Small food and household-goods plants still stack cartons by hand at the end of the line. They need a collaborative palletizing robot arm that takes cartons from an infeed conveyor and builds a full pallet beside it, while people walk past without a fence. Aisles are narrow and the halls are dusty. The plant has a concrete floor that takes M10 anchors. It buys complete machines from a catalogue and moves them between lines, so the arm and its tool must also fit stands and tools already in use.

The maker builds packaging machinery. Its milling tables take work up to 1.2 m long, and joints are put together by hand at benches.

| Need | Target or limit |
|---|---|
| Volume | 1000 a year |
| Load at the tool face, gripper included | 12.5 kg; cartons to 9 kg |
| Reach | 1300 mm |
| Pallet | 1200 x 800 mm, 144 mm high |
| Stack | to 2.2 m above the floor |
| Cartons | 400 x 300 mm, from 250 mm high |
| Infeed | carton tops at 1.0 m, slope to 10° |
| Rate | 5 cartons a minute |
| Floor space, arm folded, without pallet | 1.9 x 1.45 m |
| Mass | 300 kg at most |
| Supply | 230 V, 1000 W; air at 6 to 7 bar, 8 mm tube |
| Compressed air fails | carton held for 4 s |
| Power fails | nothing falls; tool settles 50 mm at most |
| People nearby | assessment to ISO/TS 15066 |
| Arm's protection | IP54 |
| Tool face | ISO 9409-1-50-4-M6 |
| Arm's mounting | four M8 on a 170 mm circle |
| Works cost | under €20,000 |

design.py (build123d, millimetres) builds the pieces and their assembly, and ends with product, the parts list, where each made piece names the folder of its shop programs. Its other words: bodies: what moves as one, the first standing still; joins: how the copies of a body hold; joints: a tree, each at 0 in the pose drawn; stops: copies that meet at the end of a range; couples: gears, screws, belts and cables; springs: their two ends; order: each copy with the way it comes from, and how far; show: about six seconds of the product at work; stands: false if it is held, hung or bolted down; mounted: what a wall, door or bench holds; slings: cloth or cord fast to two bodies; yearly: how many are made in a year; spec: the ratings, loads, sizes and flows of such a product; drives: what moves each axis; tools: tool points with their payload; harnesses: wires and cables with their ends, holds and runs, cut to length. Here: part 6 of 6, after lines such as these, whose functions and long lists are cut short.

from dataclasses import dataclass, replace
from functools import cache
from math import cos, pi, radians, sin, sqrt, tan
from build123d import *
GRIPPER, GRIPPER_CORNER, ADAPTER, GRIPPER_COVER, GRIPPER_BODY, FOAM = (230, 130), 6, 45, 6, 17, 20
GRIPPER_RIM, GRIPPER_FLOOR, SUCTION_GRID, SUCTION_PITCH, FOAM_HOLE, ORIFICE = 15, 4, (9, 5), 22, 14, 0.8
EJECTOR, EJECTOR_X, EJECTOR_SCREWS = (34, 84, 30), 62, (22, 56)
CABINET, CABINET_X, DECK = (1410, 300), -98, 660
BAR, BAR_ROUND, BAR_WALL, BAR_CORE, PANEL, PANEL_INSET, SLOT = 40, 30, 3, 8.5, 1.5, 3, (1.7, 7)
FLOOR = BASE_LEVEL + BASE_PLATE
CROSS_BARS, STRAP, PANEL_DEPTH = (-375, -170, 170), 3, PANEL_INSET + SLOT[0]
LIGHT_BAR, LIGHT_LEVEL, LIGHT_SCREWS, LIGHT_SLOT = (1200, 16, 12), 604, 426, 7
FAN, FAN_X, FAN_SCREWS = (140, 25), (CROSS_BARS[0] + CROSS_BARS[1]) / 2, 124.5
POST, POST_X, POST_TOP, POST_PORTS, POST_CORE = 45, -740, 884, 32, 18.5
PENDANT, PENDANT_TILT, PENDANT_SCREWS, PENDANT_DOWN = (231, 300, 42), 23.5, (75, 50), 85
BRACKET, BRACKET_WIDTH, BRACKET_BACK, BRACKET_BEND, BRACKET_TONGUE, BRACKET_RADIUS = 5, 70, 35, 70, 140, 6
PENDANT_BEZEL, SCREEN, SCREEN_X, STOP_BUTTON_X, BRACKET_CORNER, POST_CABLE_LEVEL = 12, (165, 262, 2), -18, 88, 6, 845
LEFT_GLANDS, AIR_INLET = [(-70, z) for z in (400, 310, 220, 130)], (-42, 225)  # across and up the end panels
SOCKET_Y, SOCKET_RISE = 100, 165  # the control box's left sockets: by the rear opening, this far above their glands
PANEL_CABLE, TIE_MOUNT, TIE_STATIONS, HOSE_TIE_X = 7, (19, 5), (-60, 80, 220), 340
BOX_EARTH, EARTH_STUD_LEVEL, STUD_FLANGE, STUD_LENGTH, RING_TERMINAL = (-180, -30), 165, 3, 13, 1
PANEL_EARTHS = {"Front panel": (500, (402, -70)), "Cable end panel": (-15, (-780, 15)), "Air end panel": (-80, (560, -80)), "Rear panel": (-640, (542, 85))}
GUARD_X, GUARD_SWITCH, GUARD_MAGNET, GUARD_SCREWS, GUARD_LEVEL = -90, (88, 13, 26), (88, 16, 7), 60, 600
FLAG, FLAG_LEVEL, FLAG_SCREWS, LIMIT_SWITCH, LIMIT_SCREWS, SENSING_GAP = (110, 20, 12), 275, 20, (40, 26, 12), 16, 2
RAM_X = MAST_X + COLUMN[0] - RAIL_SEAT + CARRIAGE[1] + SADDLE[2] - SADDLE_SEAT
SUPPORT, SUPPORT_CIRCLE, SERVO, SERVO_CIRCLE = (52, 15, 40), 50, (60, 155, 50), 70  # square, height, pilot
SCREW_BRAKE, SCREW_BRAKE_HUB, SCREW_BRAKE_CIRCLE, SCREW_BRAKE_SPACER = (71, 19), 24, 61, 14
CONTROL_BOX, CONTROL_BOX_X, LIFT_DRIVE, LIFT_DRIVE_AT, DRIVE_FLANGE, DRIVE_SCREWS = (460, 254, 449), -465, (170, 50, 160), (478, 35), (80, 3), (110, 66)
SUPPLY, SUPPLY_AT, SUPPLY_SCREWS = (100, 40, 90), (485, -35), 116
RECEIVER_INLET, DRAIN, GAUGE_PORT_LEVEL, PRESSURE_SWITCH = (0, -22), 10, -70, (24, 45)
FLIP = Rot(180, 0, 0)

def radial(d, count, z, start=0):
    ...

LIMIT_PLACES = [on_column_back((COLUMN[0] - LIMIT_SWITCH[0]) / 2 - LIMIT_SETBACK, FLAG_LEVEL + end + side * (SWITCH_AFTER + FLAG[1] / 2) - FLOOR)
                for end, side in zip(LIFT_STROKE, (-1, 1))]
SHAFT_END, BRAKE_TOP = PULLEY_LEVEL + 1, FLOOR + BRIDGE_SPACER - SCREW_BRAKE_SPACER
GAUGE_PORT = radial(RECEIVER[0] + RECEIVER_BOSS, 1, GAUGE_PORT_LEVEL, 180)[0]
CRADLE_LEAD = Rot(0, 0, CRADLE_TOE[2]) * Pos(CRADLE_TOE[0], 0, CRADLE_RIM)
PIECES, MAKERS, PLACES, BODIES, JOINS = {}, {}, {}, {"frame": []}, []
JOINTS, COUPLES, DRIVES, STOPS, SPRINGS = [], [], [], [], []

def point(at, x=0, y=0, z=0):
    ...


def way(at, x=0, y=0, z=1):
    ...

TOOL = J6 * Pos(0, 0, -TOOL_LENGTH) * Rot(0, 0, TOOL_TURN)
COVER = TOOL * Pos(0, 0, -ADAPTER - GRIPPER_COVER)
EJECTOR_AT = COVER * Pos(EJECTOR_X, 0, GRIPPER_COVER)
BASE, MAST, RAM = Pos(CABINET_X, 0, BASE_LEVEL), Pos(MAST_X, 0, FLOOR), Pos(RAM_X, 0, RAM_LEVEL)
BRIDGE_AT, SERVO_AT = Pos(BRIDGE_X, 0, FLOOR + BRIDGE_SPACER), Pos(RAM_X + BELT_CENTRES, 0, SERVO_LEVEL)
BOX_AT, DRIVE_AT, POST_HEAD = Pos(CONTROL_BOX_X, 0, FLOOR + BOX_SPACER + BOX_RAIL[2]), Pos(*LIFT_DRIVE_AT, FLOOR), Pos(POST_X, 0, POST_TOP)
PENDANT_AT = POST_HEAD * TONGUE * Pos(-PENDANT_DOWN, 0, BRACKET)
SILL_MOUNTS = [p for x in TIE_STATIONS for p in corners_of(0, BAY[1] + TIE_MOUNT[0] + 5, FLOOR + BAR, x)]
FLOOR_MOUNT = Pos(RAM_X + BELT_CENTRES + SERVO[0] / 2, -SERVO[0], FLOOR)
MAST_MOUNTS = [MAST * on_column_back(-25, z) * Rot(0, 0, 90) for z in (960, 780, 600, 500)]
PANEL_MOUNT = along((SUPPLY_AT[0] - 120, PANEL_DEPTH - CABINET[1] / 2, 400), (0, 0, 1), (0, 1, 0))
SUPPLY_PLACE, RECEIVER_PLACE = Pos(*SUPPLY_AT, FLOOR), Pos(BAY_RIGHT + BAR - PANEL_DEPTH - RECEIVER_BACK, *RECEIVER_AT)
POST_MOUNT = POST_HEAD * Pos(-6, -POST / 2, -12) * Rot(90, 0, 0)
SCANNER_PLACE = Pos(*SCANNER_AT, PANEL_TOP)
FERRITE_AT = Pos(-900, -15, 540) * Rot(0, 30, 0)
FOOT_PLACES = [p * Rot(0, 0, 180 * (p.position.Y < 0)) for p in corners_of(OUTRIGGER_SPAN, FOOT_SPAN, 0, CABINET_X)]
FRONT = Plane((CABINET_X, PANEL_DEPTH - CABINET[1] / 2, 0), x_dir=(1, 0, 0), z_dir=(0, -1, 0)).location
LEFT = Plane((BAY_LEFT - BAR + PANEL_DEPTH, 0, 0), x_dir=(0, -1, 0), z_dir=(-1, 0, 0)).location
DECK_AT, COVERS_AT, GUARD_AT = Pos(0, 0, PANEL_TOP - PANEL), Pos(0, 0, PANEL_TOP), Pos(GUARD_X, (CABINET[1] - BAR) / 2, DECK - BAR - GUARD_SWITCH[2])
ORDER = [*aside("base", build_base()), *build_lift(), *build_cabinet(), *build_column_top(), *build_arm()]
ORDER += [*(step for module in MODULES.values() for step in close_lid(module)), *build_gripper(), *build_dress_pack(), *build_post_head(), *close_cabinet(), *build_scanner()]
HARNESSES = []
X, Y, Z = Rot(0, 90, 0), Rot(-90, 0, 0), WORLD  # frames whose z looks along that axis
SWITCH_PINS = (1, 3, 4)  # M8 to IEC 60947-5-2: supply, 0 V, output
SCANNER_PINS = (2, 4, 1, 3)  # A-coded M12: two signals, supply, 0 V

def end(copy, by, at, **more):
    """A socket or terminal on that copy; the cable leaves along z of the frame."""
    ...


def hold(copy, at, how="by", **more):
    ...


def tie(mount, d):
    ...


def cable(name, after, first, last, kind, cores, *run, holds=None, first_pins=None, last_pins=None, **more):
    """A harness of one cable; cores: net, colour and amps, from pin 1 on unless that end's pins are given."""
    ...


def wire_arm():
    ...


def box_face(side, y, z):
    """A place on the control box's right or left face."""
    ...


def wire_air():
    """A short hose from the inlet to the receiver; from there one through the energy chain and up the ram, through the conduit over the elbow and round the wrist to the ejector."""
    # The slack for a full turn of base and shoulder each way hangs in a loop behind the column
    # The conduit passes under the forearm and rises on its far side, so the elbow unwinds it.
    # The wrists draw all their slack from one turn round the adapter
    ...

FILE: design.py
def wire_cabinet():
    box = lambda by, side, y, z, **more: end("Control box-1", by, box_face(side, y, z), **more)
    drive = lambda by, z: end("Lift drive-1", by, DRIVE_AT * Pos(-LIFT_DRIVE[0] / 2, 0, z) * X * FLIP)
    drive_side = lambda by, x: end("Lift drive-1", by, DRIVE_AT * Pos(x, -LIFT_DRIVE[1] / 2, LIFT_DRIVE[2] - 15) * Y * FLIP)
    power = lambda by, x, **more: end("Power supply-1", by, SUPPLY_PLACE * Pos(x, -5, SUPPLY[2]), **more)
    motor = lambda z: end("Lift motor-1", "lead", SERVO_AT * Pos(SERVO[0] / 2, 0, z) * X)
    ties = lambda side, d: {f"tie {k}": tie(at, d) for k, at in enumerate(SILL_MOUNTS[side::2])}
    gland_at = lambda k: {"gland": hold(f"Panel gland-{k + 1}", LEFT * Pos(*LEFT_GLANDS[k], 10))}
    mains = lambda amps: [("L", "brown", amps), ("N", "blue", amps), ("PE", "green-yellow", 0)]
    signals = lambda *nets, amps=0.02: [(net, colour, amps) for net, colour in zip(nets, ("white", "brown", "green", "yellow", "grey", "pink", "blue", "red"))]
    supply = lambda amps, net="+24V": [(net, "red", amps), ("0V", "black", amps)]

    cable("Lift supply", "Stop plate screw-4", box("pluggable 5.08 3", 1, -100, 200), drive("pluggable 5.08 3", 40), "3x0.75 mains cable", mains(2.3),
          185, "tie 0", 142, "tie 1", 142, "tie 2", 250, holds=ties(0, 6), d=6)
    cable("Lift link", "Stop plate screw-4", box("M12 8", 1, 112, 200), drive("M12 8", 70), "8x0.14 screened cable, twisted pairs",
          signals("CAN_H", "CAN_L", "STO_1", "STO_1R", "STO_2", "STO_2R", "0V", "AIR_OK"), 155, "tie 0", 142, "tie 1", 142, "tie 2", 175, holds=ties(1, 6), d=6)
    cable("Power supply mains", "Stop plate screw-4", drive_side("pluggable 5.08 3", 35), power("pluggable 5.08 3", 30), "3x0.75 mains cable", mains(0.3), 80, d=6)
    cable("Lift 24 V lead", "Stop plate screw-4", power("pluggable 3.81 2", -10, keyed="both outputs are alike"), drive_side("pluggable 5.08 2", -5), "2x0.5 cable", supply(1.3), 80)
    cable("Pressure switch lead", "@air end panel", end("Pressure switch-1", "lead", RECEIVER_PLACE * GAUGE_PORT * Pos(0, 0, PRESSURE_SWITCH[1])),
          end("Lift drive-1", "pluggable 3.81 3", DRIVE_AT * Pos(10 - LIFT_DRIVE[0] / 2, 0, LIFT_DRIVE[2])), "3x0.25 cable", signals("AIR_OK", "+24V", "0V"), 215, [305, 0, 360], [340, 35, 320])
    on_mast = {f"tie {k}": tie(at, 4) for k, at in enumerate(MAST_MOUNTS)}
    for k, (name, level, run, holds) in enumerate((("Lower", 300, [138], {}), ("Upper", 520, [110, "tie 0", 181, "tie 1", 181, "tie 2", 101, "tie 3", 155], on_mast))):
        switch = end(f"Limit switch-{k + 1}", "lead", MAST * LIMIT_PLACES[k] * Pos(LIMIT_SWITCH[0] / 2, 0, LIMIT_SWITCH[2] / 2) * X)
        cores = [("+24V", "brown", 0.02), ("0V", "blue", 0.02), (f"{name.upper()}_LIMIT", "black", 0.02)]
        cable(f"{name} limit lead", "Stop plate screw-4", switch, box("M8 3", 1, 70, level), "3x0.25 cable", cores, *run, holds=holds, last_pins=SWITCH_PINS, d=4)
    cable("Lift motor cable", "Stop plate screw-4", motor(77), drive("pluggable 5.08 6", 105), "6x0.5 screened cable",
          [("U", "brown", 2.8), ("V", "black", 2.8), ("W", "grey", 2.8), ("PE", "green-yellow", 0), ("BRAKE", "red", 0.3), ("0V", "blue", 0.3)], 192)
    cable("Screw brake lead", "Stop plate screw-4", end("Screw brake-1", "lead", Pos(RAM_X, 0) * radial(SCREW_BRAKE[0], 1, BRAKE_TOP - 8, -50)[0]), drive("pluggable 3.81 2", 15),
          "2x0.25 cable", supply(0.55), 155, [130, -62, 125], "tie", 220, holds={"tie": tie(FLOOR_MOUNT, 4)})
    cable("Lift encoder cable", "Stop plate screw-4", motor(142), drive("D-sub 9", 140), "4x0.25 screened cable, twisted pairs", signals("+5V", "0V", "DATA+", "DATA-"), 172)
    HARNESSES.append({"name": "Earth bond", "after": "Earth screw-1", "runs": [["a", 120, "b"]], "wires": [["PE", "a.1", "b.1", "2.5 mm2 green-yellow", 0]],
                      "ends": {"a": box("lead", 1, -80, 170), "b": end("Earth screw-1", "ring M5", Pos(*BOX_EARTH, FLOOR) * Y * FLIP) | {"row": [0, 0, 1]}}})
    for k, ((name, (_, foot)), stud) in enumerate(zip(PANEL_EARTHS.items(), PLACES["Earth stud"]), 1):
        ring = {"by": "ring M5", "out": way(stud, 1, 0, 0)}
        run = [420, [480, 90, 130], [470, 95, 290], [440, 115, 290], [460, 135, 190]] if name == "Rear panel" else [150]  # long enough to stand that panel on the floor
        HARNESSES.append({"name": f"{name} earth", "after": "@top frame", "runs": [["a", *run, "b"]], "wires": [["PE", "a.1", "b.1", "2.5 mm2 green-yellow", 0]],
                          "ends": {"a": ring | {"on": f"Earth screw-{k + 1}", "at": [*foot, FLOOR], "row": [0, 0, 1]},
                                   "b": ring | {"on": f"Earth stud-{k}", "at": point(stud, z=STUD_FLANGE), "row": way(stud)}}})
    cable("Light lead", "@front panel", end("Light bar-1", "lead", FRONT * Pos(PANEL_MOUNT.position.X - CABINET_X, LIGHT_LEVEL, -LIGHT_BAR[2]) * FLIP),
          power("pluggable 3.81 2", -35, keyed="both outputs are alike"), "2x0.25 cable", supply(0.5), 235, "tie", 260, holds={"tie": tie(PANEL_MOUNT, 4)})
    cable("Fan lead", "@top frame", end("Fan-1", "lead", DECK_AT * Pos(FAN_X + FAN[0] / 2 - 4, -45, -FAN[1]) * FLIP), box("JST XH 2", 1, -45, 560), "2x0.14 cable", supply(0.13),
          88, [-199, -45, 585])
    cable("Deck switch lead", "@top frame", end("Deck switch-1", "lead", Pos(CROSS_BARS[0], 0, DECK - BAR - 1) * FLIP), box("pluggable 3.81 4", 1, 10, 550, fitted_in_place=True), "4x0.14 cable",
          signals("DECK_1", "DECK_1R", "DECK_2", "DECK_2R"), 245, [-350, 0, 600], [-230, 8, 600], [-200, 10, 575])
    cable("Guard switch lead", "@top frame", end("Guard switch-1", "lead", GUARD_AT * Pos(-GUARD_SWITCH[0] / 2, 0, 8) * X * FLIP), box("pluggable 3.81 4", 1, 105, 570, keyed="coding pins"),
          "4x0.14 cable", signals("GUARD_1", "GUARD_1R", "GUARD_2", "GUARD_2R"), 105)

    # These leave by the glands in the rear half of the end panel. Their angled plugs sit just inside the rear opening,
    # and each has cable enough to be brought out there and wired.
    left = lambda by, k: box(by, -1, SOCKET_Y, LEFT_GLANDS[k][1] + SOCKET_RISE, exit=[0, -0.6, -0.8], fitted_in_place=True)
    loop = lambda k: [220, [-735, 55, LEFT_GLANDS[k][1] + SOCKET_RISE / 3], "gland"]
    mains_end = {"by": "open", "at": [-950, 70, 5], "out": [1, 0, 0]}  # it goes on to its plug
    cable("Mains cord", "@cable end panel", left("M12 power 3", 3), mains_end, "3x1.5 mains cable", mains(5), *loop(3), 215, [-870, 70, 95], [-885, 70, 40],
          holds=gland_at(3), d=PANEL_CABLE)
    cable("Pendant cable", "Pendant case-1", left("M12 12", 0), end("Pendant case-1", "lead", PENDANT_AT * Pos(3.5 - PENDANT[0] / 2, -105, 3.5) * Rot(0, -125, 0)),
          "8x0.25 screened cable, twisted pairs", signals("STOP_1", "STOP_1R", "STOP_2", "STOP_2R", "DATA+", "DATA-") + supply(0.5), *loop(0), 670,
          [-910, 62, 398], [-995, 35, 395], [-1060, -5, 460], [-1080, -45, 565], [-1060, -85, 690], holds=gland_at(0), d=PANEL_CABLE)
    cable("Tower cable", "Tower stem-1", left("M12 8", 1), end("Tower stem-1", "lead", POST_HEAD * Pos(0, 0, BRACKET - 15) * FLIP), "6x0.34 cable",
          signals("WHITE", "BLUE", "GREEN", "AMBER", "RED", amps=0.1) + supply(0.5)[1:], *loop(1), 765, [-890, 58, 325], [-905, 38, 400], [-893, 22, 515], [-865, 8, 655], [-830, 0, 790],
          [-795, 0, 840], [POST_X - 15, 0, POST_CABLE_LEVEL], holds=gland_at(1), d=PANEL_CABLE)
    toe = end("Scanner cradle-1", "lead", SCANNER_PLACE * CRADLE_LEAD)
    cable("Scanner cable", "Cable ferrite-1", left("M12 4", 2), toe, "4x0.34 screened cable", signals("TX", "RX") + supply(0.5, "+5V"), *loop(2), 665,
          [-930, 62, 195], [-1040, 45, 210], [-1060, 25, 310], [-985, 0, 435], "ferrite", 395, [-845, -25, 690], [-805, -32, 835], "hook", 250, [-698, -30, 845], [-704, -15, 740],
          holds=gland_at(2) | {"hook": tie(POST_MOUNT, PANEL_CABLE), "ferrite": hold("Cable ferrite-1", FERRITE_AT)}, first_pins=SCANNER_PINS, d=PANEL_CABLE)


wire_arm()
wire_air()
wire_cabinet()


def copies(name):
    shape = MAKERS[name]()
    return [place * shape for place in PLACES[name]]


if __name__ == "__main__":
    assembly = Compound(children=[
        *copies("Base plate"),  # Base plate
        *copies("Mast"),  # Mast
        *copies("Frame screw"),  # Frame screw
        *copies("Gusset"),  # Gusset
        *copies("Base screw M8"),  # Base screw M8
        *copies("Gusset screw"),  # Gusset screw
        *copies("Guide rail"),  # Guide rail
        *copies("Rail screw"),  # Rail screw
        *copies("Limit switch"),  # Limit switch
        *copies("Limit switch screw"),  # Limit switch screw
        *copies("Chain post"),  # Chain post
        *copies("Base screw M6"),  # Base screw M6
        *copies("Post"),  # Post
        *copies("Base screw M5"),  # Base screw M5
        *copies("Keel"),  # Keel
        *copies("Keel screw"),  # Keel screw
        *copies("Outrigger"),  # Outrigger
        *copies("Outrigger screw"),  # Outrigger screw
        *copies("Upright"),  # Upright
        *copies("Upright screw"),  # Upright screw
        *copies("Levelling foot"),  # Levelling foot
        *copies("Foot nut"),  # Foot nut
        *copies("Castor fork"),  # Castor fork
        *copies("Castor wheel"),  # Castor wheel
        *copies("Control box"),  # Control box
        *copies("Box rail"),  # Box rail
        *copies("Box screw"),  # Box screw
        *copies("End buffer"),  # End buffer
        *copies("Cable clip"),  # Cable clip
        *copies("Clip screw"),  # Clip screw
        *copies("Sill"),  # Sill
        *copies("Sill screw"),  # Sill screw
        *copies("Box spacer"),  # Box spacer
        *copies("Shoulder screw"),  # Shoulder screw
        *copies("Earth screw"),  # Earth screw
        *copies("Tie mount"),  # Tie mount
        *copies("Power supply"),  # Power supply
        *copies("Lift drive"),  # Lift drive
        *copies("Drive screw"),  # Drive screw
        *copies("Carriage"),  # Carriage
        *copies("Saddle"),  # Saddle
        *copies("Carriage screw"),  # Carriage screw
        *copies("Ball nut"),  # Ball nut
        *copies("Ball screw"),  # Ball screw
        *copies("Screw support"),  # Screw support
        *copies("Screw support inner ring"),  # Screw support inner ring
        *copies("Lock nut"),  # Lock nut
        *copies("Lift motor"),  # Lift motor
        *copies("Lift motor shaft"),  # Lift motor shaft
        *copies("Screw pulley"),  # Screw pulley
        *copies("Motor pulley"),  # Motor pulley
        *copies("Timing belt"),  # Timing belt
        *copies("Bridge spacer"),  # Bridge spacer
        *copies("Screw brake"),  # Screw brake
        *copies("Screw brake hub"),  # Screw brake hub
        *copies("Brake spacer"),  # Brake spacer
        *copies("Motor plate"),  # Motor plate
        *copies("Motor hanger"),  # Motor hanger
        *copies("Drive bridge"),  # Drive bridge
        *copies("Support screw"),  # Support screw
        *copies("Tension washer"),  # Tension washer
        *copies("Tension screw"),  # Tension screw
        *copies("Motor screw"),  # Motor screw
        *copies("Ram"),  # Ram
        *copies("Saddle screw"),  # Saddle screw
        *copies("Saddle rib screw"),  # Saddle rib screw
        *copies("Striker"),  # Striker
        *copies("Striker screw"),  # Striker screw
        *copies("Limit flag"),  # Limit flag
        *copies("Flag screw"),  # Flag screw
        *copies("Nut plate"),  # Nut plate
        *copies("Ram screw"),  # Ram screw
        *copies("Ball nut screw"),  # Ball nut screw
        *copies("Chain plate"),  # Chain plate
        *copies("Chain plate screw"),  # Chain plate screw
        *copies("Brake screw"),  # Brake screw
        *copies("Pulley washer"),  # Pulley washer
        *copies("Pulley screw"),  # Pulley screw
        *copies("Energy chain"),  # Energy chain
        *copies("Energy chain moving end"),  # Energy chain moving end
        *copies("Chain comb"),  # Chain comb
        *copies("Comb screw"),  # Comb screw
        *copies("Bridge screw"),  # Bridge screw
        *copies("Stop plate"),  # Stop plate
        *copies("Stop plate screw"),  # Stop plate screw
        *copies("Chain screw"),  # Chain screw
        *copies("Hose clip"),  # Hose clip
        *copies("Diffuser nut"),  # Diffuser nut
        *copies("Front panel"),  # Front panel
        *copies("Earth stud"),  # Earth stud
        *copies("Earth nut"),  # Earth nut
        *copies("Light bar"),  # Light bar
        *copies("Panel screw"),  # Panel screw
        *copies("Diffuser"),  # Diffuser
        *copies("Diffuser screw"),  # Diffuser screw
        *copies("Cable end panel"),  # Cable end panel
        *copies("Panel gland"),  # Panel gland
        *copies("Gland nut"),  # Gland nut
        *copies("Air end panel"),  # Air end panel
        *copies("Air inlet"),  # Air inlet
        *copies("Air receiver"),  # Air receiver
        *copies("Receiver screw"),  # Receiver screw
        *copies("Pressure switch"),  # Pressure switch
        *copies("Ball corner"),  # Ball corner
        *copies("End rail"),  # End rail
        *copies("Long rail"),  # Long rail
        *copies("Latch bar"),  # Latch bar
        *copies("Cross bar"),  # Cross bar
        *copies("Post deck"),  # Post deck
        *copies("Vent deck"),  # Vent deck
        *copies("Column deck"),  # Column deck
        *copies("End deck"),  # End deck
        *copies("Strap"),  # Strap
        *copies("Strap screw"),  # Strap screw
        *copies("Fan"),  # Fan
        *copies("Fan screw"),  # Fan screw
        *copies("Fan nut"),  # Fan nut
        *copies("Scanner cradle"),  # Scanner cradle
        *copies("Scanner head"),  # Scanner head
        *copies("Scanner grip"),  # Scanner grip
        *copies("Vent cover"),  # Vent cover
        *copies("Hatch"),  # Hatch
        *copies("Hatch keeper"),  # Hatch keeper
        *copies("Keeper screw"),  # Keeper screw
        *copies("Keeper nut"),  # Keeper nut
        *copies("Deck switch base"),  # Deck switch base
        *copies("Deck switch key"),  # Deck switch key
        *copies("Deck screw"),  # Deck screw
        *copies("Deck switch"),  # Deck switch
        *copies("Switch screw"),  # Switch screw
        *copies("Guard switch"),  # Guard switch
        *copies("Guard screw"),  # Guard screw
        *copies("Edge trim"),  # Edge trim
        *copies("Panel block"),  # Panel block
        *copies("Block screw"),  # Block screw
        *copies("Bellows"),  # Bellows
        *copies("Top plate"),  # Top plate
        *copies("Foot dowel"),  # Foot dowel
        *copies("Conduit fitting"),  # Conduit fitting
        *copies("Column top screw"),  # Column top screw
        *copies("Foot"),  # Foot
        *copies("Foot gland"),  # Foot gland
        *copies("Gland tag"),  # Gland tag
        *copies("Tag screw"),  # Tag screw
        *copies("Foot bolt"),  # Foot bolt
        *copies("Large housing"),  # Large housing
        *copies("Large stator"),  # Large stator
        *copies("Large end winding"),  # Large end winding
        *copies("Large rotor"),  # Large rotor
        *copies("Large motor shaft"),  # Large motor shaft
        *copies("Large motor bearing inner ring"),  # Large motor bearing inner ring
        *copies("Large motor bearing outer ring"),  # Large motor bearing outer ring
        *copies("Large preload spring"),  # Large preload spring
        *copies("Large bearing shield"),  # Large bearing shield
        *copies("Large brake hub"),  # Large brake hub
        *copies("Large tube bearing inner ring"),  # Large tube bearing inner ring
        *copies("Large tube bearing outer ring"),  # Large tube bearing outer ring
        *copies("Large wave generator"),  # Large wave generator
        *copies("Large circular spline"),  # Large circular spline
        *copies("Large flexspline"),  # Large flexspline
        *copies("Large friction shim"),  # Large friction shim
        *copies("Large gear hub"),  # Large gear hub
        *copies("Large wire tube"),  # Large wire tube
        *copies("Large roller bearing outer ring"),  # Large roller bearing outer ring
        *copies("Large roller bearing inner ring"),  # Large roller bearing inner ring
        *copies("Large ring nut"),  # Large ring nut
        *copies("Large output seal"),  # Large output seal
        *copies("Large output flange"),  # Large output flange
        *copies("Large spline screw"),  # Large spline screw
        *copies("Large cup screw"),  # Large cup screw
        *copies("Large flange screw"),  # Large flange screw
        *copies("Large brake star"),  # Large brake star
        *copies("Large clutch washer"),  # Large clutch washer
        *copies("Large clutch spring"),  # Large clutch spring
        *copies("Large clutch nut"),  # Large clutch nut
        *copies("Large motor encoder ring"),  # Large motor encoder ring
        *copies("Large output encoder ring"),  # Large output encoder ring
        *copies("Large encoder nut"),  # Large encoder nut
        *copies("Large drive board"),  # Large drive board
        *copies("Gap pad"),  # Gap pad
        *copies("Encoder read head"),  # Encoder read head
        *copies("Brake solenoid"),  # Brake solenoid
        *copies("Brake plunger"),  # Brake plunger
        *copies("Brake pin"),  # Brake pin
        *copies("Brake spring"),  # Brake spring
        *copies("Large cover plate"),  # Large cover plate
        *copies("Wire grommet 4 mm"),  # Wire grommet 4 mm
        *copies("Standoff M4x12"),  # Standoff M4x12
        *copies("Standoff M4x8"),  # Standoff M4x8
        *copies("Joint dowel"),  # Joint dowel
        *copies("Large clamp half"),  # Large clamp half
        *copies("Clamp screw"),  # Clamp screw
        *copies("Large flat ring"),  # Large flat ring
        *copies("Upper arm tube"),  # Upper arm tube
        *copies("Upper arm shoulder end"),  # Upper arm shoulder end
        *copies("Upper arm elbow end"),  # Upper arm elbow end
        *copies("Medium housing"),  # Medium housing
        *copies("Medium stator"),  # Medium stator
        *copies("Medium end winding"),  # Medium end winding
        *copies("Medium rotor"),  # Medium rotor
        *copies("Medium motor shaft"),  # Medium motor shaft
        *copies("Medium bearing shield"),  # Medium bearing shield
        *copies("Medium wave generator"),  # Medium wave generator
        *copies("Medium circular spline"),  # Medium circular spline
        *copies("Medium flexspline"),  # Medium flexspline
        *copies("Medium friction shim"),  # Medium friction shim
        *copies("Medium gear hub"),  # Medium gear hub
        *copies("Medium wire tube"),  # Medium wire tube
        *copies("Medium roller bearing outer ring"),  # Medium roller bearing outer ring
        *copies("Medium roller bearing inner ring"),  # Medium roller bearing inner ring
        *copies("Medium ring nut"),  # Medium ring nut
        *copies("Medium output seal"),  # Medium output seal
        *copies("Medium output flange"),  # Medium output flange
        *copies("Medium spline screw"),  # Medium spline screw
        *copies("Medium cup screw"),  # Medium cup screw
        *copies("Medium flange screw"),  # Medium flange screw
        *copies("Medium clutch spring"),  # Medium clutch spring
        *copies("Medium drive board"),  # Medium drive board
        *copies("Medium cover plate"),  # Medium cover plate
        *copies("Wire grommet 2.8 mm"),  # Wire grommet 2.8 mm
        *copies("Standoff M3x10"),  # Standoff M3x10
        *copies("Standoff M3x6"),  # Standoff M3x6
        *copies("Medium clamp half"),  # Medium clamp half
        *copies("Medium flat ring"),  # Medium flat ring
        *copies("Elbow"),  # Elbow
        *copies("Forearm tube"),  # Forearm tube
        *copies("Forearm elbow end"),  # Forearm elbow end
        *copies("Forearm wrist end"),  # Forearm wrist end
        *copies("Small housing"),  # Small housing
        *copies("Small stator"),  # Small stator
        *copies("Small end winding"),  # Small end winding
        *copies("Small rotor"),  # Small rotor
        *copies("Small motor shaft"),  # Small motor shaft
        *copies("Small motor bearing inner ring"),  # Small motor bearing inner ring
        *copies("Small motor bearing outer ring"),  # Small motor bearing outer ring
        *copies("Small preload spring"),  # Small preload spring
        *copies("Small bearing shield"),  # Small bearing shield
        *copies("Small brake hub"),  # Small brake hub
        *copies("Small tube bearing inner ring"),  # Small tube bearing inner ring
        *copies("Small tube bearing outer ring"),  # Small tube bearing outer ring
        *copies("Small wave generator"),  # Small wave generator
        *copies("Small circular spline"),  # Small circular spline
        *copies("Small flexspline"),  # Small flexspline
        *copies("Small friction shim"),  # Small friction shim
        *copies("Small gear hub"),  # Small gear hub
        *copies("Small wire tube"),  # Small wire tube
        *copies("Small roller bearing outer ring"),  # Small roller bearing outer ring
        *copies("Small roller bearing inner ring"),  # Small roller bearing inner ring
        *copies("Small ring nut"),  # Small ring nut
        *copies("Small output seal"),  # Small output seal
        *copies("Small output flange"),  # Small output flange
        *copies("Small spline screw"),  # Small spline screw
        *copies("Small cup screw"),  # Small cup screw
        *copies("Small flange screw"),  # Small flange screw
        *copies("Small brake star"),  # Small brake star
        *copies("Small clutch washer"),  # Small clutch washer
        *copies("Small clutch spring"),  # Small clutch spring
        *copies("Small clutch nut"),  # Small clutch nut
        *copies("Small motor encoder ring"),  # Small motor encoder ring
        *copies("Small output encoder ring"),  # Small output encoder ring
        *copies("Small encoder nut"),  # Small encoder nut
        *copies("Small drive board"),  # Small drive board
        *copies("Small cover plate"),  # Small cover plate
        *copies("Wrist screw"),  # Wrist screw
        *copies("Small flat ring"),  # Small flat ring
        *copies("Long port housing"),  # Long port housing
        *copies("Tool flange"),  # Tool flange
        *copies("Force sensor"),  # Force sensor
        *copies("Tool socket"),  # Tool socket
        *copies("Sensor base"),  # Sensor base
        *copies("Sensor seal"),  # Sensor seal
        *copies("Sensor screw"),  # Sensor screw
        *copies("Sensor base screw"),  # Sensor base screw
        *copies("Large lid gasket"),  # Large lid gasket
        *copies("Large lid"),  # Large lid
        *copies("Lid screw M4"),  # Lid screw M4
        *copies("Medium lid gasket"),  # Medium lid gasket
        *copies("Medium lid"),  # Medium lid
        *copies("Lid screw M3"),  # Lid screw M3
        *copies("Small lid gasket"),  # Small lid gasket
        *copies("Small lid"),  # Small lid
        *copies("Tool dowel"),  # Tool dowel
        *copies("Gripper adapter"),  # Gripper adapter
        *copies("Gripper cover"),  # Gripper cover
        *copies("Gripper body"),  # Gripper body
        *copies("Foam pad"),  # Foam pad
        *copies("Ejector"),  # Ejector
        *copies("Ejector O-ring"),  # Ejector O-ring
        *copies("Chamber O-ring"),  # Chamber O-ring
        *copies("Bonded seal"),  # Bonded seal
        *copies("Ejector screw"),  # Ejector screw
        *copies("Tool screw"),  # Tool screw
        *copies("Adapter screw"),  # Adapter screw
        *copies("Gripper screw"),  # Gripper screw
        *copies("Upper arm conduit clamp"),  # Upper arm conduit clamp
        *copies("Conduit holder"),  # Conduit holder
        *copies("Conduit end holder"),  # Conduit end holder
        *copies("Conduit clamp screw"),  # Conduit clamp screw
        *copies("Forearm conduit clamp"),  # Forearm conduit clamp
        *copies("Tower stem"),  # Tower stem
        *copies("Tower lenses"),  # Tower lenses
        *copies("Pendant case"),  # Pendant case
        *copies("Pendant bezel"),  # Pendant bezel
        *copies("Pendant screen"),  # Pendant screen
        *copies("Stop button"),  # Stop button
        *copies("Stop collar"),  # Stop collar
        *copies("Power button"),  # Power button
        *copies("Post grommet"),  # Post grommet
        *copies("Pendant bracket"),  # Pendant bracket
        *copies("Bracket screw"),  # Bracket screw
        *copies("Pendant screw"),  # Pendant screw
        *copies("Cable ferrite"),  # Cable ferrite
        *copies("Rear panel"),  # Rear panel
        *copies("Switch magnet"),  # Switch magnet
        *copies("Rear panel screw"),  # Rear panel screw
    ])

product = {
    "name": "Collaborative palletizing robot",
    "yearly": 1000,
    "pieces": PIECES,
    "bodies": BODIES,
    "joins": JOINS,
    "joints": JOINTS,
    "couples": COUPLES,
    "drives": DRIVES,
    "stops": STOPS,
    "springs": SPRINGS,
    "slings": [["Bellows-1", "frame", "lift"]],  # it unfolds with the lift and never goes taut
    "tools": [{"on": "Tool flange-1", "at": point(TOOL), "payload_kg": 12.5}],
    "stands": False,
    "mounted": [f"Levelling foot-{k + 1}" for k in range(len(FOOT_PLACES))],  # by the site's four M10 floor anchors
    "harnesses": HARNESSES,
    "order": ORDER,
    "show": [{"move": {"base": -16, "shoulder": -56, "elbow": 34, "wrist 1": -38, "wrist 3": 18}, "seconds": 1.1},
             {"move": {"shoulder": -70, "elbow": 32, "wrist 1": -54}, "seconds": 0.5},
             {"move": {"lift": 450, "base": 92, "shoulder": -50, "elbow": 40, "wrist 1": -26, "wrist 2": 12, "wrist 3": -54}, "seconds": 1.8},
             {"move": {"lift": 0, "shoulder": -150, "elbow": 107, "wrist 1": -59, "wrist 2": 0}, "seconds": 1.8},
             {"move": {"base": 0, "shoulder": 0, "elbow": 0, "wrist 1": 0, "wrist 3": 0}, "seconds": 1.8}],
    # 33.3 kg for the arm; column (56 kg), cabinet (137 kg) and gripper (2.5 kg) are estimates.
    "spec": {"grams": 229000, "volts": 230, "watts": 1000, "mates": [["Tool flange-1", "PCD 50"], ["Foot-1", "PCD 170"]],
             "flows": [{"of": "air", "bar": 0.6, "in": point(COVER, z=-GRIPPER_BODY - FOAM + 1), "out": point(EJECTOR_AT, 0, EJECTOR[1] / 2, EJECTOR[2] / 2), "bore": 0.8 * ORIFICE}]},
}
